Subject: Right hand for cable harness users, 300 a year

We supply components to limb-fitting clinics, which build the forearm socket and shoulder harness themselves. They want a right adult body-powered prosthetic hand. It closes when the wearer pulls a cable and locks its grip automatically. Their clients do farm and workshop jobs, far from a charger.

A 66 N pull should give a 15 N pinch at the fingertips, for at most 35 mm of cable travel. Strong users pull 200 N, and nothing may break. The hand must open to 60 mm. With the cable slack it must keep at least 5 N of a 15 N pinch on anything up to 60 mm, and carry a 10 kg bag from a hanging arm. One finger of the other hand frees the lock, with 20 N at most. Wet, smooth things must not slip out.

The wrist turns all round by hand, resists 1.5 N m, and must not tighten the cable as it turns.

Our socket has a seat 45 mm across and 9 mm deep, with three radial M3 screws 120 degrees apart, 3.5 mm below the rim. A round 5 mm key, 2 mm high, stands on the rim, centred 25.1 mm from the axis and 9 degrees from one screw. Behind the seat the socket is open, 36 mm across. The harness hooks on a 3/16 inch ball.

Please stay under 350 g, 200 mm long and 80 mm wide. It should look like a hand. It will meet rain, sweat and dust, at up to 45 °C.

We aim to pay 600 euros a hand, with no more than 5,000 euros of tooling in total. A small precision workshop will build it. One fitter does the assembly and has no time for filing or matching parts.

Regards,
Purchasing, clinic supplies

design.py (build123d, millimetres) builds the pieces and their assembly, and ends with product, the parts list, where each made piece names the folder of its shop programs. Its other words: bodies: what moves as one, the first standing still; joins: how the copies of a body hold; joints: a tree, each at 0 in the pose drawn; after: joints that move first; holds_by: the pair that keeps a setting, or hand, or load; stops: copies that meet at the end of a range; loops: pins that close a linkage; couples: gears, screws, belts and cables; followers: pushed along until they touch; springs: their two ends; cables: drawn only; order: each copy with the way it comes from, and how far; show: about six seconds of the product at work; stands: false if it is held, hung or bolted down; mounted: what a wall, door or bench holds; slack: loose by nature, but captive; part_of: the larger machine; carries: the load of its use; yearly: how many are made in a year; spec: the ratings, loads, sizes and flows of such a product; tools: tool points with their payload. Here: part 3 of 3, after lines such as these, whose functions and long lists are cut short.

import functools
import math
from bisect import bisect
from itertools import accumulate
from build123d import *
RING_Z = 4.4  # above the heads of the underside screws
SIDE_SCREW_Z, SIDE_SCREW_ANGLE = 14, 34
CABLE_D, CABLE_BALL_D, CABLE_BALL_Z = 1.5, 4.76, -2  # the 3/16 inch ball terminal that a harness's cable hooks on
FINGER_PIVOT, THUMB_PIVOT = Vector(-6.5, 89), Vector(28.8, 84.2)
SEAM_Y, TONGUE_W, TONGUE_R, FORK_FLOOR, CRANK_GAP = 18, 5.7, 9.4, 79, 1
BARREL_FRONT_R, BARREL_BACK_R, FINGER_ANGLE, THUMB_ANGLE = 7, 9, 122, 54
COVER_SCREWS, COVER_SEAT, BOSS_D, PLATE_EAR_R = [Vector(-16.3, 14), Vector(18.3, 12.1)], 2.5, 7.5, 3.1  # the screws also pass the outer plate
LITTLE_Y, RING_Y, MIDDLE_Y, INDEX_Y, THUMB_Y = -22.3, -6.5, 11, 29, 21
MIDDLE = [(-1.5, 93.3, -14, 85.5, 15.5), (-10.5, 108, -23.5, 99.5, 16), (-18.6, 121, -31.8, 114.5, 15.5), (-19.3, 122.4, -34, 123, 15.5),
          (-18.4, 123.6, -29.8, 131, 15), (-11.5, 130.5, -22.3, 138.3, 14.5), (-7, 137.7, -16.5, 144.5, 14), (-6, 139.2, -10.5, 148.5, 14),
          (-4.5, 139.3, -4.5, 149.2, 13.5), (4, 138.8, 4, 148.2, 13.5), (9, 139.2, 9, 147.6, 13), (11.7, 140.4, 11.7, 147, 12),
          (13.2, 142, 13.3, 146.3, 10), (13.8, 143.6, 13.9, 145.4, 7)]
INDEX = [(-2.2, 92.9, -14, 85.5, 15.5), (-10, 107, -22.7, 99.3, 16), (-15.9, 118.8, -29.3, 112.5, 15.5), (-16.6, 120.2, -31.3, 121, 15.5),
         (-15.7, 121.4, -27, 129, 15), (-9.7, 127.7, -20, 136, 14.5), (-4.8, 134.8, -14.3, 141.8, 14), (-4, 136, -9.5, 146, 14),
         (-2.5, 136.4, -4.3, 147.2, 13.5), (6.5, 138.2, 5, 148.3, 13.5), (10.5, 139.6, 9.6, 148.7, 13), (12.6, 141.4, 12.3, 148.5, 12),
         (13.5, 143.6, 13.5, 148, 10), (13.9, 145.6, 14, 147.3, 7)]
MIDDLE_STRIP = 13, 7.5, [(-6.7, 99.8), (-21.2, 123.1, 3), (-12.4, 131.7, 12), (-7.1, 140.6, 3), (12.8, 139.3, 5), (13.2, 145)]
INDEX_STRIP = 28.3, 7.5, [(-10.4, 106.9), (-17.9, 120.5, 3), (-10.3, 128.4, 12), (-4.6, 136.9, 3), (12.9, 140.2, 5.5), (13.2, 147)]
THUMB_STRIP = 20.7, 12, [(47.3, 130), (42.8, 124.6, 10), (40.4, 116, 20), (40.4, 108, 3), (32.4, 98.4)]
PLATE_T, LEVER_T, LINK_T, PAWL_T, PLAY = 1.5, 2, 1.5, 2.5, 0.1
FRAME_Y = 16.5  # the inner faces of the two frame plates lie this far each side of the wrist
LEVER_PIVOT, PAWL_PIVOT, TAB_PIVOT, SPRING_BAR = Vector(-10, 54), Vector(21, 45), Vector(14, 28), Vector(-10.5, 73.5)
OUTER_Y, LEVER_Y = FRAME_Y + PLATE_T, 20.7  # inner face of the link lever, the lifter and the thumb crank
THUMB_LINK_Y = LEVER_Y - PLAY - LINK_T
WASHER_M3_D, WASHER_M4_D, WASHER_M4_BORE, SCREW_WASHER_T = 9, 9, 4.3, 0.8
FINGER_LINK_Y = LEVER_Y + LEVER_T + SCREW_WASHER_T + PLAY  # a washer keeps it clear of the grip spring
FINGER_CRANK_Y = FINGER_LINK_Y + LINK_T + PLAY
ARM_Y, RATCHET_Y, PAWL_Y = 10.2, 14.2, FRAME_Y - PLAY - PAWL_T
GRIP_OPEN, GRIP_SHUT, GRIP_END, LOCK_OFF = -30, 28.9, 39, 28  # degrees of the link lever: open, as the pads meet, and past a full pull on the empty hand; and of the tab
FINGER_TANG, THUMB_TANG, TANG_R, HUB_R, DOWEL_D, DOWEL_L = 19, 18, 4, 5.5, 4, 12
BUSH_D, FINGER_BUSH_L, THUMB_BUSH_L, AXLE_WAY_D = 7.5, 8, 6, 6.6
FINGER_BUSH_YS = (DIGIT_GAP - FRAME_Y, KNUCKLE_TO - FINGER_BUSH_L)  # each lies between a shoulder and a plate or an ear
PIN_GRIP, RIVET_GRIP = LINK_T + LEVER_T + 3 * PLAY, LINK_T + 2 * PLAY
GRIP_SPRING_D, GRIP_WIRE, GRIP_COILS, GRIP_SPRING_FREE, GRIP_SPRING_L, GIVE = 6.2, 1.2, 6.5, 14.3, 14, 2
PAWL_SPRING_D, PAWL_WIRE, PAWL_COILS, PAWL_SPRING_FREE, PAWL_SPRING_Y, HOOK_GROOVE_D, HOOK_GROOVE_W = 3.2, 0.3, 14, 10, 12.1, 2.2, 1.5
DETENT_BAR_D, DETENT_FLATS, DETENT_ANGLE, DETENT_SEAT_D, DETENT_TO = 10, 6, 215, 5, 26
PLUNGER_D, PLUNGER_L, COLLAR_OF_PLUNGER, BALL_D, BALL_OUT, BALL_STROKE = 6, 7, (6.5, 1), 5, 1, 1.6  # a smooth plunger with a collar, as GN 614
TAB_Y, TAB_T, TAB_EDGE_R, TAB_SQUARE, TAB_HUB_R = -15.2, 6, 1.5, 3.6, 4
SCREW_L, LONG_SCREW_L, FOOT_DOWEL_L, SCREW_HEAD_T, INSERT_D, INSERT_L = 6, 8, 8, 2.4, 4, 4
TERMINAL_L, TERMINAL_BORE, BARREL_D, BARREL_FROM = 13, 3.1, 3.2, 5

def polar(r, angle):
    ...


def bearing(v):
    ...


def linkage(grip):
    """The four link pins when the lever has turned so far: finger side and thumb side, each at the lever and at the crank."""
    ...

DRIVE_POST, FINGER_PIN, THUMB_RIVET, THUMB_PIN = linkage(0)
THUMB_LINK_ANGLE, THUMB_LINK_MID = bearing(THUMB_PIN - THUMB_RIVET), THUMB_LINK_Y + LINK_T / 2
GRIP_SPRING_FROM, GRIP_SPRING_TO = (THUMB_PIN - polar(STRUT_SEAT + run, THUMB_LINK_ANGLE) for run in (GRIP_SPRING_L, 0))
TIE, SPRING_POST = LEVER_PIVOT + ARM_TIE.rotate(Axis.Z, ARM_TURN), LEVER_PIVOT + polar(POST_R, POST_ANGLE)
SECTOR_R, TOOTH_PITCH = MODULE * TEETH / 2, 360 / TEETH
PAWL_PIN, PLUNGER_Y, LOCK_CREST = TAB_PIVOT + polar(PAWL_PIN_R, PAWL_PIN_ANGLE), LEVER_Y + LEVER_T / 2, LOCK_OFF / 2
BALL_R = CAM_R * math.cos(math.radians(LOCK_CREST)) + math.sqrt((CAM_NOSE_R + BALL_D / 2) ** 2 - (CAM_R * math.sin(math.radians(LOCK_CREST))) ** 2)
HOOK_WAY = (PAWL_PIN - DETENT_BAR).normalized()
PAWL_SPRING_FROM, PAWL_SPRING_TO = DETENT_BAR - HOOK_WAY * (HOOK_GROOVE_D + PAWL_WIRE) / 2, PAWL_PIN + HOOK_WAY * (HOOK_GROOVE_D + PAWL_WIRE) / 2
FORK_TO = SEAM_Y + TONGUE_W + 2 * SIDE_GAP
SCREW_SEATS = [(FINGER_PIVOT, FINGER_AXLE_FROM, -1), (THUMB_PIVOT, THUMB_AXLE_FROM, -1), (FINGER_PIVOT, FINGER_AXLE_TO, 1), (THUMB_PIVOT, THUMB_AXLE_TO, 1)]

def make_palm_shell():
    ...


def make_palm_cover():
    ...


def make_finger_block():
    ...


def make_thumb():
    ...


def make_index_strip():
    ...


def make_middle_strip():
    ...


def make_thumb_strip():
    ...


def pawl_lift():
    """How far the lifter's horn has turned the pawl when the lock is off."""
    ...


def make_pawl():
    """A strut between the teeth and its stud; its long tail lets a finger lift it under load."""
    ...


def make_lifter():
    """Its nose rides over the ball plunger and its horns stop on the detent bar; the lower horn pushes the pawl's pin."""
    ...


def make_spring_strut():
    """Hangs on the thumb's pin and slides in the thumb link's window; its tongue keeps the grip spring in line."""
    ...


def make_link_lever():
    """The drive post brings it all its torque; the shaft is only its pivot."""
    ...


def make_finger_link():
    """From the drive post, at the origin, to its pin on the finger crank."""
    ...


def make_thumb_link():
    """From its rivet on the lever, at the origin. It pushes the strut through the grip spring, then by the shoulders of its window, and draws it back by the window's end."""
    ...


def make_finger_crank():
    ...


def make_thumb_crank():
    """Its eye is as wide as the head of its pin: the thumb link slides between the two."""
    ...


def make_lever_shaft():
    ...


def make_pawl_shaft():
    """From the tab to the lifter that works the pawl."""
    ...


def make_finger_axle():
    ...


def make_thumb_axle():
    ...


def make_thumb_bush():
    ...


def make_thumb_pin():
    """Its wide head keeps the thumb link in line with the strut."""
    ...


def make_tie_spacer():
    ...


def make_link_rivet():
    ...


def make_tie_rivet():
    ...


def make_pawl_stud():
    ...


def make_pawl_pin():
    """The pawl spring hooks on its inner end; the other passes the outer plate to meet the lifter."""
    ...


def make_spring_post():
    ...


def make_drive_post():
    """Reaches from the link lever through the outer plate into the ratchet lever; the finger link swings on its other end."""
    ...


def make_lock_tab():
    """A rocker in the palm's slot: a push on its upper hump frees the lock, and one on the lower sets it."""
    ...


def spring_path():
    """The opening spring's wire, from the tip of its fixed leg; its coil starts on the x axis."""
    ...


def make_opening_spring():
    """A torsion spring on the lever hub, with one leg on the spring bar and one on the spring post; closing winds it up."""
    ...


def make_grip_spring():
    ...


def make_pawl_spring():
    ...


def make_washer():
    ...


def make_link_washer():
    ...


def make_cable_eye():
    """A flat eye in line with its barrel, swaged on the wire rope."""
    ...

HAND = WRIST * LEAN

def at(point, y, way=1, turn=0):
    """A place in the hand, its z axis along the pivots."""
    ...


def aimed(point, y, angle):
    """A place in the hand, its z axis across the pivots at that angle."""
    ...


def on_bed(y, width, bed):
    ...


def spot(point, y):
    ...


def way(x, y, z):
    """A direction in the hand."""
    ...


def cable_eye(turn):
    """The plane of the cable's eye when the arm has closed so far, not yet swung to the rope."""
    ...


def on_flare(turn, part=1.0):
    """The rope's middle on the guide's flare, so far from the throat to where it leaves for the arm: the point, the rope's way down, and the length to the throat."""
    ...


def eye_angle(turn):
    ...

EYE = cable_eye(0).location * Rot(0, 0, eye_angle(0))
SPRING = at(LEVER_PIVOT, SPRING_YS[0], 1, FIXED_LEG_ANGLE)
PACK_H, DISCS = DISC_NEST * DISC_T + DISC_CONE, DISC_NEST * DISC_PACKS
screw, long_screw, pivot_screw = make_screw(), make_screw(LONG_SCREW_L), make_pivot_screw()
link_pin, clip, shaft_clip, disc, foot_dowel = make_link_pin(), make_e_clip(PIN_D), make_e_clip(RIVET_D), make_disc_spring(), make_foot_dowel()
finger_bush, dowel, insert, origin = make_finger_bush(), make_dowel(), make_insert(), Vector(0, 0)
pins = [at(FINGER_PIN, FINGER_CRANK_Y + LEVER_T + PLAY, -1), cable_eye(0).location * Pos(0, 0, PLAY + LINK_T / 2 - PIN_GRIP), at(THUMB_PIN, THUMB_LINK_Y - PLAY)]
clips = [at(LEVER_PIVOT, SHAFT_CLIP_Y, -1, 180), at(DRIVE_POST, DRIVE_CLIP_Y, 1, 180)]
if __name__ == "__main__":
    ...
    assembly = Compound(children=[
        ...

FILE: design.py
        at(TIE, 0) * make_tie_spacer(),  # Tie spacer-1
        at(TIE, ARM_Y) * make_tie_rivet(),  # Tie rivet-1
        at(SPRING_POST, ARM_Y) * make_spring_post(),  # Spring post-1
        SPRING * make_opening_spring(),  # Opening spring-1
        EYE * make_cable_eye(),  # Cable eye-1
        at(LEVER_PIVOT, 0) * make_lever_shaft(),  # Lever shaft-1
        at(LEVER_PIVOT, LEVER_Y + LEVER_T, -1) * make_link_lever(),  # Link lever-1
        at(DRIVE_POST, LEVER_Y) * make_drive_post(),  # Drive post-1
        at(THUMB_RIVET, LEVER_Y) * make_link_rivet(),  # Link rivet-1
        at(LEVER_PIVOT, LEVER_Y + LEVER_T) * make_washer(),  # Shaft washer-1
        at(LEVER_PIVOT, LEVER_Y + LEVER_T + SCREW_WASHER_T) * screw,  # Shaft screw-1
        *[place * shaft_clip for place in clips],  # Shaft clip
        at(DRIVE_POST, LEVER_Y + LEVER_T) * make_link_washer(),  # Link washer-1
        at(DRIVE_POST, FINGER_LINK_Y + LINK_T, -1, bearing(FINGER_PIN - DRIVE_POST)) * make_finger_link(),  # Finger link-1
        at(THUMB_RIVET, THUMB_LINK_Y + LINK_T, -1, THUMB_LINK_ANGLE) * make_thumb_link(),  # Thumb link-1
        aimed(GRIP_SPRING_FROM, THUMB_LINK_MID, THUMB_LINK_ANGLE) * make_grip_spring(),  # Grip spring-1
        at(THUMB_PIN, THUMB_LINK_Y + LINK_T, -1, THUMB_LINK_ANGLE) * make_spring_strut(),  # Spring strut-1
        *[place * link_pin for place in pins[:2]],  # Link pin
        pins[2] * make_thumb_pin(),  # Thumb pin-1
        *[place * Pos(0, 0, PIN_GRIP) * Rot(0, 0, 180) * clip for place in pins],  # E-clip
        at(PAWL_PIVOT, PAWL_Y + PAWL_T, -1) * make_pawl(),  # Pawl-1
        at(PAWL_PIVOT, FRAME_Y) * make_pawl_stud(),  # Pawl stud-1
        at(PAWL_PIN, 0) * make_pawl_pin(),  # Pawl pin-1
        aimed(PAWL_SPRING_FROM, PAWL_SPRING_Y, bearing(HOOK_WAY)) * make_pawl_spring(),  # Pawl spring-1
        at(TAB_PIVOT, 0) * make_pawl_shaft(),  # Pawl shaft-1
        at(TAB_PIVOT, LEVER_Y + LEVER_T, -1) * make_lifter(),  # Lifter-1
        at(TAB_PIVOT, TAB_Y + TAB_T, -1) * make_lock_tab(),  # Lock tab-1
        HAND * make_finger_block(),  # Finger block-1
        at(FINGER_PIVOT, FINGER_CRANK_Y + LEVER_T, -1) * make_finger_crank(),  # Finger crank-1
        on_bed(*INDEX_STRIP) * make_index_strip(),  # Index strip-1
        on_bed(*MIDDLE_STRIP) * make_middle_strip(),  # Middle strip-1
        at(FINGER_PIVOT, 0) * make_finger_axle(),  # Finger axle-1
        HAND * make_thumb(),  # Thumb-1
        at(THUMB_PIVOT, LEVER_Y + LEVER_T, -1) * make_thumb_crank(),  # Thumb crank-1
        on_bed(*THUMB_STRIP) * make_thumb_strip(),  # Thumb strip-1
        at(THUMB_PIVOT, 0) * make_thumb_axle(),  # Thumb axle-1
        *[at(FINGER_PIVOT, y) * finger_bush for y in FINGER_BUSH_YS],  # Finger bush
        at(THUMB_PIVOT, (SEAM_Y + FORK_TO - THUMB_BUSH_L) / 2) * make_thumb_bush(),  # Thumb bush-1
        at(FINGER_PIVOT + polar(FINGER_TANG, FINGER_ANGLE), INDEX_Y - DOWEL_L / 2) * dowel,  # Dowel-1
        at(THUMB_PIVOT + polar(THUMB_TANG, THUMB_ANGLE), THUMB_Y - DOWEL_L / 2) * dowel,  # Dowel-2
        HAND * make_palm_shell(),  # Palm shell-1
        HAND * make_palm_cover(),  # Palm cover-1
        *[at(pivot, y, side) * pivot_screw for pivot, y, side in SCREW_SEATS],  # Pivot screw
        *[at(point, FRAME_Y) * insert for point in COVER_SCREWS],  # Insert
        *[at(point, SEAM_Y + COVER_SEAT) * long_screw for point in COVER_SCREWS],  # Cover screw
    ])


# ---------------------------------------------------------------- product
def made(name, material, finish, **words):
    return {name: {"folder": name.lower().replace(" ", "_"), "material": material, "finish": finish, **words}}


def thread(d, start, end, male=False):
    return {"male": male, "d": d, "pitch": {3: 0.5, 4: 0.7}[d], "from": list(start), "to": list(end)}


def copies(name, count):
    return [f"{name}-{i + 1}" for i in range(count)]


def swing(grip):
    """How far fingers and thumb have turned at that angle of the link lever."""
    _, finger_pin, _, thumb_pin = linkage(grip)
    return {"fingers": bearing(FINGER_PIN - FINGER_PIVOT) - bearing(finger_pin - FINGER_PIVOT), "thumb": bearing(thumb_pin - THUMB_PIVOT) - bearing(THUMB_PIN - THUMB_PIVOT)}


def cable_run(turn):
    """The cable's length from the guide's throat to its pin on the arm."""
    point, _, wrapped = on_flare(turn)
    return wrapped + (cable_eye(turn).origin - point).length


def hinge(name, on, moves, point, y, side=1, **words):
    return {"name": name, "type": "hinge", "on": on, "moves": moves, "at": spot(point, y), "axis": way(0, side, 0), **words}


def linked(name):
    """The range that the link lever gives a digit, once the lock is off."""
    return {"range": [round(swing(grip)[name], 2) for grip in (GRIP_OPEN, GRIP_SHUT)], "after": UNHELD}


def pulled(turn):
    return {"pull": turn * STROKE, "give": 0, "cable eye": round(eye_angle(turn) - eye_angle(0))}


def put(names, direction, travel):
    return {"put": names if isinstance(names, list) else [names], "from": direction, "travel": travel}


def across(angle):
    return way(polar(1, angle).X, 0, polar(1, angle).Y)


SKIN, RUBBER, SATIN, CREAM = "#e6e2e2 plastic", "#c9c4c3 rubber", "#b9b1af aluminium", "#f6f3e4 plastic"
STEEL, STEEL_304, STEEL_420 = "stainless steel", "stainless steel 304", "stainless steel 420"
BAR, HARD = "stainless steel 303", "stainless spring steel 301"  # cold-drawn bar that yields at 400 MPa; hard-rolled strip that yields at 1100
ALUMINIUM, ALUMINIUM_SHEET, BRONZE, ACETAL, LINING = "aluminium 6061-T6", "aluminium 5052-H32", "phosphor bronze", "acetal (POM)", "phenolic laminate"
OUTSIDE, INSIDE, ABOVE, BELOW = way(0, 1, 0), way(0, -1, 0), [0, 0, 1], [0, 0, -1]
SIDEWAYS, INWARDS = list(polar(1, SIDE_SCREW_ANGLE)), list(polar(-1, SIDE_SCREW_ANGLE))
PAYLOAD, PINCH, PULL, FULL_PULL = 10, 15, 66, 200  # kg; N at the fingertips, N on the cable for that, N from a shoulder's full effort
HOOK = Vector(MIDDLE[7][:2])  # where a bag's handle lies in the fingers
BAG_WAY = across(90 + swing(GRIP_SHUT)["fingers"])  # as a bag pulls on the shut fingers of a hanging arm, 21 mm from their pivot
M3X6, M3X8 = ({"bought": f"ISO7045 M3x{length}", "finish": STEEL} for length in (SCREW_L, LONG_SCREW_L))  # A2-70, with a slot across the recess
PLUNGER = "smooth spring ball plunger with collar, 6 x 7, 5.5 to 11.5 N"
UNHELD = {"lock": LOCK_OFF, "give": 0}  # the lock is off, and nothing presses on the thumb
BALL_AT = [0, 0, RING_Z + CABLE_BALL_Z]
STROKE = round((cable_run(GRIP_OPEN) - cable_run(GRIP_SHUT)) / (GRIP_SHUT - GRIP_OPEN), 2)  # mm of cable for a degree of its arm; the mean of 0.36 to 0.45
LUG_WAYS = [list(cable_eye(0).z_dir * side) for side in (1, -1)]  # along the cable's pin, inwards and outwards
ROPE_WAY = list(Plane(EYE).x_dir)
LEG_TIPS = [list((SPRING * Pos(leg @ end)).position) for leg, end in zip(spring_path()[::2], (0, 1))]

product = {
    "name": "Body-powered prosthetic hand",
    "yearly": 300,
    "pieces": {
        **made("Palm shell", "PA12", SKIN), **made("Palm cover", "PA12", SKIN), **made("Finger block", "PA12", SKIN), **made("Thumb", "PA12", SKIN),
        **made("Index strip", "rubber", RUBBER), **made("Middle strip", "rubber", RUBBER), **made("Thumb strip", "rubber", RUBBER),
        **made("Wrist ring", ALUMINIUM, SATIN), **made("Wrist spigot", ALUMINIUM, "aluminium"), **made("Lever hub", ALUMINIUM, "aluminium"),
        **made("Pawl shaft", ALUMINIUM, "aluminium"), **made("Spring bar", ALUMINIUM, "aluminium"), **made("Tie spacer", ALUMINIUM, "aluminium"),
        **made("Wrist washer", ACETAL, CREAM), **made("Thrust bush", ACETAL, CREAM), **made("Cable guide", ACETAL, "black plastic"),
        **made("Friction shoe", LINING, "brown plastic"), **made("Spring cup", BRONZE, "bronze"),
        **made("Lever bush", ACETAL, CREAM), **made("Pawl bush", ACETAL, CREAM), **made("End bush", ACETAL, CREAM),
        **made("Finger bush", ACETAL, CREAM), **made("Thumb bush", ACETAL, CREAM),
        **made("Retainer", ALUMINIUM_SHEET, "aluminium"),
        **made("Inner plate", HARD, STEEL), **made("Outer plate", HARD, STEEL), **made("Cable arm", HARD, STEEL), **made("Link lever", HARD, STEEL),
        **made("Finger link", HARD, STEEL), **made("Thumb link", HARD, STEEL), **made("Finger crank", HARD, STEEL), **made("Thumb crank", HARD, STEEL),
        **made("Spring strut", HARD, STEEL), **made("Lifter", HARD, STEEL), **made("Ratchet lever", STEEL_420, STEEL), **made("Pawl", STEEL_420, STEEL),
        **made("Lock tab", STEEL_304, STEEL), **made("Lever shaft", BAR, STEEL), **made("Finger axle", BAR, STEEL), **made("Thumb axle", BAR, STEEL),
        **made("Link pin", BRONZE, "bronze"), **made("Thumb pin", BRONZE, "bronze"), **made("Link rivet", BRONZE, "bronze", set=True), **made("Drive post", BRONZE, "bronze", set=True),
        **made("Pawl stud", BRONZE, "bronze", set=True), **made("Pawl pin", BAR, STEEL), **made("Spring post", STEEL_304, STEEL, set=True),
        **made("Tie rivet", STEEL_304, STEEL, set=True), **made("Detent bar", STEEL_304, STEEL, set=True), **made("Thumb stop", STEEL_304, STEEL, set=True),
        **made("Opening spring", HARD, STEEL, flexible=True), **made("Grip spring", STEEL_304, STEEL), **made("Pawl spring", STEEL_304, STEEL),
        "Retainer screw": M3X6, "Bar screw": M3X6, "Shaft screw": M3X6, "Cover screw": M3X8, "Side screw": M3X8, "Inner plate screw": M3X8, "Outer plate screw": M3X8,
        "Pivot screw": {"bought": "JIS B1111 M4x6 pan head screw, cross and slot", "material": STEEL_304, "finish": STEEL, "grams": 1.2,
                        "threads": [thread(4, (0, 0, 0), (0, 0, -SCREW_L), True)]},
        "Shaft washer": {"bought": "large washer ISO 7093, 3.2 x 9 x 0.8", "material": STEEL_304, "finish": STEEL, "grams": 0.35},
        "Disc spring": {"bought": "disc spring DIN 2093 A8, 8 x 4.2 x 0.4", "material": HARD, "finish": STEEL, "grams": 0.11},
        "E-clip": {"bought": "DIN6799 2.3", "finish": STEEL}, "Shaft clip": {"bought": "DIN6799 3.2", "finish": STEEL},
        "Dowel": {"bought": "grooved pin ISO 8740, 4 x 12", "material": BAR, "finish": STEEL, "grams": 1.15},
        "Foot dowel": {"bought": "ISO2338 3x8", "finish": STEEL}, "Link washer": {"bought": "ISO7089 M4", "finish": STEEL},
        "Insert": {"bought": "INSERT M3x4"},
        "Plunger body": {"bought": PLUNGER, "material": BAR, "finish": STEEL, "grams": 0.5},
        "Plunger ball": {"bought": PLUNGER, "material": STEEL_420, "finish": STEEL, "grams": 0.5},
        "Cable ball": {"bought": "swaged ball terminal 3/16 inch for 1.5 mm wire rope", "material": STEEL_304, "finish": STEEL, "grams": 0.4},
        "Cable eye": {"bought": "swaged eye terminal for 1.5 mm wire rope, 3.1 mm eye", "material": STEEL_304, "finish": STEEL, "grams": 0.8},
    },
    "bodies": {
        "socket": ["Wrist ring-1", "Wrist washer-1", "Thrust bush-1", "Friction shoe-1", *copies("Disc spring", DISCS), "Spring cup-1", "Side screw-1"],
        "palm": ["Wrist spigot-1", "Cable guide-1", "Retainer-1", *copies("Retainer screw", 4), "Inner plate-1", "Outer plate-1", *copies("Foot dowel", 4),
                 *copies("Inner plate screw", 2), *copies("Outer plate screw", 2), "Spring bar-1", *copies("Bar screw", 2), "Detent bar-1", "Plunger body-1", "Pawl stud-1",
                 "Thumb stop-1", "Lever bush-1", "Pawl bush-1", "End bush-1", "Opening spring-1", "Pawl spring-1", "Finger axle-1", "Thumb axle-1", "Palm shell-1", "Palm cover-1",
                 *copies("Pivot screw", 4), *copies("Insert", 2), *copies("Cover screw", 2)],
        "lever": ["Lever shaft-1", "Link lever-1", "Drive post-1", "Link rivet-1", "Link washer-1", "Shaft washer-1", "Shaft screw-1", *copies("Shaft clip", 2),
                  "Lever hub-1", "Cable arm-1", "Ratchet lever-1", "Tie spacer-1", "Tie rivet-1", "Spring post-1", "Link pin-2", "E-clip-2"],
        "strut": ["Spring strut-1", "Grip spring-1"],
        "fingers": ["Finger block-1", "Finger crank-1", "Index strip-1", "Middle strip-1", *copies("Finger bush", 2), "Dowel-1", "Link pin-1", "E-clip-1"],
        "thumb": ["Thumb-1", "Thumb crank-1", "Thumb strip-1", "Thumb bush-1", "Dowel-2", "Thumb pin-1", "E-clip-3"],
        "finger link": ["Finger link-1"],
        "thumb link": ["Thumb link-1"],
        "lock": ["Pawl shaft-1", "Lifter-1", "Lock tab-1"],
        "pawl": ["Pawl-1", "Pawl pin-1"],
        "ball": ["Plunger ball-1"],
        "eye": ["Cable eye-1"],
        "terminal": ["Cable ball-1"],
    },
    "joins": [
        ["Wrist washer-1", "Wrist ring-1", "press"], ["Thrust bush-1", "Wrist ring-1", "press"],
        *[[dowel, "Wrist spigot-1", "press"] for dowel in copies("Foot dowel", 4)],
        ["Lever bush-1", "Outer plate-1", "press"], ["Pawl bush-1", "Outer plate-1", "press"], ["End bush-1", "Inner plate-1", "press"],
        ["Lever hub-1", "Cable arm-1", "press"], ["Lever hub-1", "Ratchet lever-1", "press"], ["Pawl shaft-1", "Lifter-1", "press"], ["Plunger body-1", "Detent bar-1", "press"],
        *[[bush, "Finger block-1", "press"] for bush in copies("Finger bush", 2)], ["Finger bush-2", "Finger crank-1", "press"],
        ["Thumb bush-1", "Thumb-1", "press"], ["Thumb bush-1", "Thumb crank-1", "press"],
        ["Dowel-1", "Finger block-1", "press"], ["Dowel-1", "Finger crank-1", "press"], ["Dowel-2", "Thumb-1", "press"], ["Dowel-2", "Thumb crank-1", "press"],
        ["Index strip-1", "Finger block-1", "glue"], ["Middle strip-1", "Finger block-1", "glue"], ["Thumb strip-1", "Thumb-1", "glue"],
        ["Link rivet-1", "Link lever-1", "stake"], ["Drive post-1", "Link lever-1", "stake"], ["Spring post-1", "Cable arm-1", "stake"], ["Tie rivet-1", "Ratchet lever-1", "stake"],
        ["Pawl stud-1", "Outer plate-1", "stake"], ["Detent bar-1", "Outer plate-1", "stake"], ["Thumb stop-1", "Outer plate-1", "stake"], ["Pawl pin-1", "Pawl-1", "press"],
        *[[clip, pin, "snap"] for clip, pin in zip(copies("E-clip", 3) + copies("Shaft clip", 2), [*copies("Link pin", 2), "Thumb pin-1", "Lever shaft-1", "Drive post-1"])],
        *[[insert, "Palm shell-1", "press"] for insert in copies("Insert", 2)],  # melted in with a hot tip
        # All screws are locked with medium threadlocker; teeth, pawl, lifter and links are greased, and the wrist runs dry
    ],
    "joints": [
        {"name": "wrist", "type": "hinge", "on": "socket", "moves": "palm", "at": [0, 0, RING_Z + SIDE_SCREW_Z], "axis": ABOVE, "holds_by": ["Friction shoe-1", "Wrist spigot-1"]},
        hinge("lock", "palm", "lock", TAB_PIVOT, FRAME_Y, -1, range=[0, LOCK_OFF], holds_by=["Plunger ball-1", "Lifter-1"]),
        hinge("pawl", "palm", "pawl", PAWL_PIVOT, PAWL_Y + PAWL_T / 2, -1, range=[0, round(pawl_lift(), 2)]),
        {"name": "detent", "type": "slide", "on": "palm", "moves": "ball", "at": spot(TAB_PIVOT + polar(BALL_R, DETENT_ANGLE), PLUNGER_Y), "axis": across(DETENT_ANGLE),
         "range": [BALL_OUT - BALL_STROKE, BALL_OUT]},
        # As the grip spring gives, the cable is drawn up to 3 mm beyond this range
        {"name": "pull", "type": "slide", "on": "palm", "moves": "terminal", "at": BALL_AT, "axis": BELOW, "range": [GRIP_OPEN * STROKE, GRIP_SHUT * STROKE],
         "after": UNHELD, "slack": True},
        hinge("grip", "palm", "lever", LEVER_PIVOT, FRAME_Y, range=[GRIP_OPEN, GRIP_SHUT], after=UNHELD, holds_by=["Pawl-1", "Ratchet lever-1"]),
        hinge("fingers", "palm", "fingers", FINGER_PIVOT, FINGER_CRANK_Y, **linked("fingers")),
        hinge("thumb", "palm", "thumb", THUMB_PIVOT, LEVER_Y, -1, **linked("thumb")),
        hinge("finger link", "lever", "finger link", DRIVE_POST, FINGER_LINK_Y),
        hinge("thumb link", "lever", "thumb link", THUMB_RIVET, THUMB_LINK_Y),
        {"name": "give", "type": "slide", "on": "thumb link", "moves": "strut", "at": spot(THUMB_PIN, THUMB_LINK_MID), "axis": across(THUMB_LINK_ANGLE + 180), "range": [0, GIVE]},
        {"name": "cable eye", "type": "hinge", "on": "lever", "moves": "eye", "at": list(EYE.position), "axis": LUG_WAYS[0], "slack": True},
    ],
    "loops": [
        {"between": ["finger link", "fingers"], "at": spot(FINGER_PIN, FINGER_CRANK_Y), "axis": OUTSIDE},
        {"between": ["strut", "thumb"], "at": spot(THUMB_PIN, LEVER_Y), "axis": OUTSIDE},
    ],
    "stops": [
        {"joint": "grip", "at": GRIP_OPEN, "between": ["Drive post-1", "Outer plate-1"]},
        {"joint": "grip", "at": GRIP_SHUT, "between": ["Index strip-1", "Thumb strip-1"]},
        *[{"joint": "give", "at": end, "between": ["Spring strut-1", "Thumb link-1"]} for end in (0, GIVE)],
        {"joint": "lock", "at": 0, "between": ["Lifter-1", "Detent bar-1"]},
        {"joint": "lock", "at": LOCK_OFF, "between": ["Lifter-1", "Detent bar-1"]},
        {"joint": "pawl", "at": 0, "between": ["Pawl-1", "Ratchet lever-1"]},
    ],
    "couples": [{"follows": "grip", "drive": "pull", "ratio": 1 / STROKE, "cable": True}],
    "followers": [{"joint": "detent", "between": ["Plunger ball-1", "Lifter-1"], "toward": -1}, {"joint": "pawl", "between": ["Pawl pin-1", "Lifter-1"], "toward": -1}],
    "springs": [{"copy": "Opening spring-1", "from": ["palm", LEG_TIPS[0]], "to": ["lever", LEG_TIPS[1]]},
                {"copy": "Grip spring-1", "from": ["thumb link", spot(GRIP_SPRING_FROM, THUMB_LINK_MID)], "to": ["strut", spot(GRIP_SPRING_TO, THUMB_LINK_MID)]},
                {"copy": "Pawl spring-1", "from": ["palm", spot(PAWL_SPRING_FROM, PAWL_SPRING_Y)], "to": ["pawl", spot(PAWL_SPRING_TO, PAWL_SPRING_Y)]}],
    # There is no supply rail, motor or sensor: the wearer's harness pulls this one 7 x 19 wire rope, which leaves along the wrist's axis.
    "cables": [{"d": CABLE_D, "finish": STEEL, "through": [
        ["lever", list(EYE.position), ROPE_WAY], ["eye", list((EYE * Pos(TERMINAL_L, 0, 0)).position), ROPE_WAY],
        *(["palm", *map(list, on_flare(0, part)[:2])] for part in (0.6, 0)), ["terminal", BALL_AT, BELOW]]}],
    "order": [
        put("Wrist spigot-1", ABOVE, 40), put(copies("Foot dowel", 2), INSIDE, 10), put(copies("Foot dowel", 4)[2:], OUTSIDE, 10),
        {"group": "inner side", "steps": [put("Inner plate-1", INSIDE, 10), put("End bush-1", OUTSIDE, 10), put("Spring bar-1", OUTSIDE, 10), put("Bar screw-1", INSIDE, 10)]},
        put("@inner side", INSIDE, 60), put(copies("Inner plate screw", 2), INSIDE, 15),
        {"group": "cable drive", "steps": [
            put("Cable arm-1", OUTSIDE, 10), put("Spring post-1", INSIDE, 10), put("Link pin-2", LUG_WAYS[1], 10), put("Cable eye-1", LUG_WAYS[0], 10),
            put("E-clip-2", list(cable_eye(0).x_dir), 10),
            put("Lever hub-1", OUTSIDE, 30), put("Tie spacer-1", OUTSIDE, 10), put("Ratchet lever-1", OUTSIDE, 10), put("Tie rivet-1", INSIDE, 10), put("Opening spring-1", INSIDE, 30)]},
        put("@cable drive", OUTSIDE, 50),
        {"put": ["Cable ball-1"], "path": [[0, 0, 45], way(-30, 0, 0)]},
        {"group": "outer side", "steps": [
            put("Outer plate-1", OUTSIDE, 10), put(["Detent bar-1", "Thumb stop-1"], OUTSIDE, 10), put(["Plunger body-1", "Plunger ball-1"], across(DETENT_ANGLE + 180), 10),
            {"group": "pawl", "steps": [put("Pawl-1", INSIDE, 10), put("Pawl pin-1", INSIDE, 10)]}, put("@pawl", INSIDE, 20), put("Pawl stud-1", INSIDE, 10),
            put("Pawl spring-1", INSIDE, 10), put(["Lever bush-1", "Pawl bush-1"], OUTSIDE, 10)]},
        put("@outer side", OUTSIDE, 20), put([*copies("Outer plate screw", 2), "Bar screw-2"], OUTSIDE, 15),
        put("Lever shaft-1", OUTSIDE, 50), put("Shaft clip-1", across(0), 10),
        {"group": "linkage", "steps": [
            put("Link lever-1", OUTSIDE, 10), put("Drive post-1", INSIDE, 10), put("Thumb link-1", INSIDE, 10), put("Link rivet-1", INSIDE, 10),
            {"group": "strut", "steps": [put("Spring strut-1", INSIDE, 10), put("Grip spring-1", across(THUMB_LINK_ANGLE + 180), 15)]}, put("@strut", INSIDE, 10),
            put("Thumb pin-1", INSIDE, 10), put("Link washer-1", OUTSIDE, 10), put("Finger link-1", OUTSIDE, 10), put("Shaft clip-2", across(0), 10)]},
        put("@linkage", OUTSIDE, 20), put("Shaft washer-1", OUTSIDE, 10), put("Shaft screw-1", OUTSIDE, 10),
        {"group": "thumb", "steps": [
            put("Thumb-1", OUTSIDE, 10), put("Thumb crank-1", across(THUMB_ANGLE + 180), 40), put(["Thumb bush-1", "Dowel-2"], OUTSIDE, 20), put("Thumb strip-1", across(170), 15)]},
        put("@thumb", OUTSIDE, 30), put("Thumb axle-1", INSIDE, 20), put("E-clip-3", across(0), 15),
        {"group": "fingers", "steps": [
            put("Finger block-1", OUTSIDE, 10), put("Finger crank-1", across(FINGER_ANGLE + 180), 40), put("Finger bush-1", INSIDE, 25),
            put(["Finger bush-2", "Dowel-1"], OUTSIDE, 20), put(["Index strip-1", "Middle strip-1"], across(-20), 40)]},
        put("@fingers", way(0, 0, 1), 80), put("Finger axle-1", INSIDE, 70), put("Link pin-1", OUTSIDE, 15), put("E-clip-1", across(0), 10),
        {"group": "shell", "steps": [put("Palm shell-1", INSIDE, 10), put(copies("Insert", 2), OUTSIDE, 10)]},
        put("@shell", INSIDE, 70), put("Lock tab-1", across(0), 45),
        {"group": "lock", "steps": [put("Pawl shaft-1", OUTSIDE, 10), put("Lifter-1", OUTSIDE, 10)]},
        put("@lock", OUTSIDE, 60), put("Palm cover-1", OUTSIDE, 30),
        put(copies("Pivot screw", 2), INSIDE, 12), put(["Pivot screw-3", "Pivot screw-4", *copies("Cover screw", 2)], OUTSIDE, 15),
        {"group": "collar", "steps": [
            put("Wrist ring-1", BELOW, 10), put("Wrist washer-1", ABOVE, 20), put("Thrust bush-1", BELOW, 10), put("Spring cup-1", INWARDS, 10),
            *[put(disc, INWARDS, 10) for disc in copies("Disc spring", DISCS)[::-1]], put("Friction shoe-1", INWARDS, 10)]},
        put("@collar", BELOW, 30), put("Cable guide-1", BELOW, 45), put("Retainer-1", BELOW, 10), put(copies("Retainer screw", 4), BELOW, 10), put("Side screw-1", SIDEWAYS, 15),
    ],
    "show": [
        {"move": {"lock": LOCK_OFF}, "seconds": 0.5},
        {"move": pulled(GRIP_OPEN), "seconds": 1},
        {"move": {"wrist": -60}, "seconds": 0.7},
        {"move": pulled(0), "seconds": 0.6},
        {"move": pulled(GRIP_SHUT // TOOTH_PITCH * TOOTH_PITCH), "seconds": 1},
        {"move": {"lock": 0}, "seconds": 0.5},
        {"move": {"wrist": 360}, "seconds": 2.3},
    ],
    "tools": [{"on": "Finger block-1", "at": spot(HOOK, MIDDLE_Y), "payload_kg": PAYLOAD}],
    "carries": [{"on": ["Finger block-1"], "newtons": round(PAYLOAD * 9.81), "way": BAG_WAY}],  # a bag hung in the locked fingers
    "stands": False,
    "mounted": ["Wrist ring-1"],
    "part_of": "forearm prosthesis",
    "spec": {
        "grams": 305,
        # A pinch of 15 N at the fingertips takes 51 to 64 N on the cable, friction apart; the lock keeps three quarters of it as a rule, and half at the least.
        "work": [{"drive": "pull", "by": "arm", "out": "fingers", "travel": round(swing(GRIP_SHUT)["fingers"] - swing(GRIP_OPEN)["fingers"]),
                  "newtons": round(PINCH * (Vector(INDEX[-2][:2]) - FINGER_PIVOT).length), "rated": PULL}],
        "loads": [{"on": "Finger block-1", "newtons": round(PAYLOAD * 9.81), "way": BAG_WAY, "at": spot(HOOK, MIDDLE_Y)},
                  {"on": "Cable arm-1", "newtons": FULL_PULL, "way": ROPE_WAY, "at": list(EYE.position)},
                  {"joint": "wrist", "newton_metres": 1.5}],  # 560 N from the worn springs on the wet shoe and on the sleeve (friction 0.1 each), at a radius of 13.9 mm
    },
}
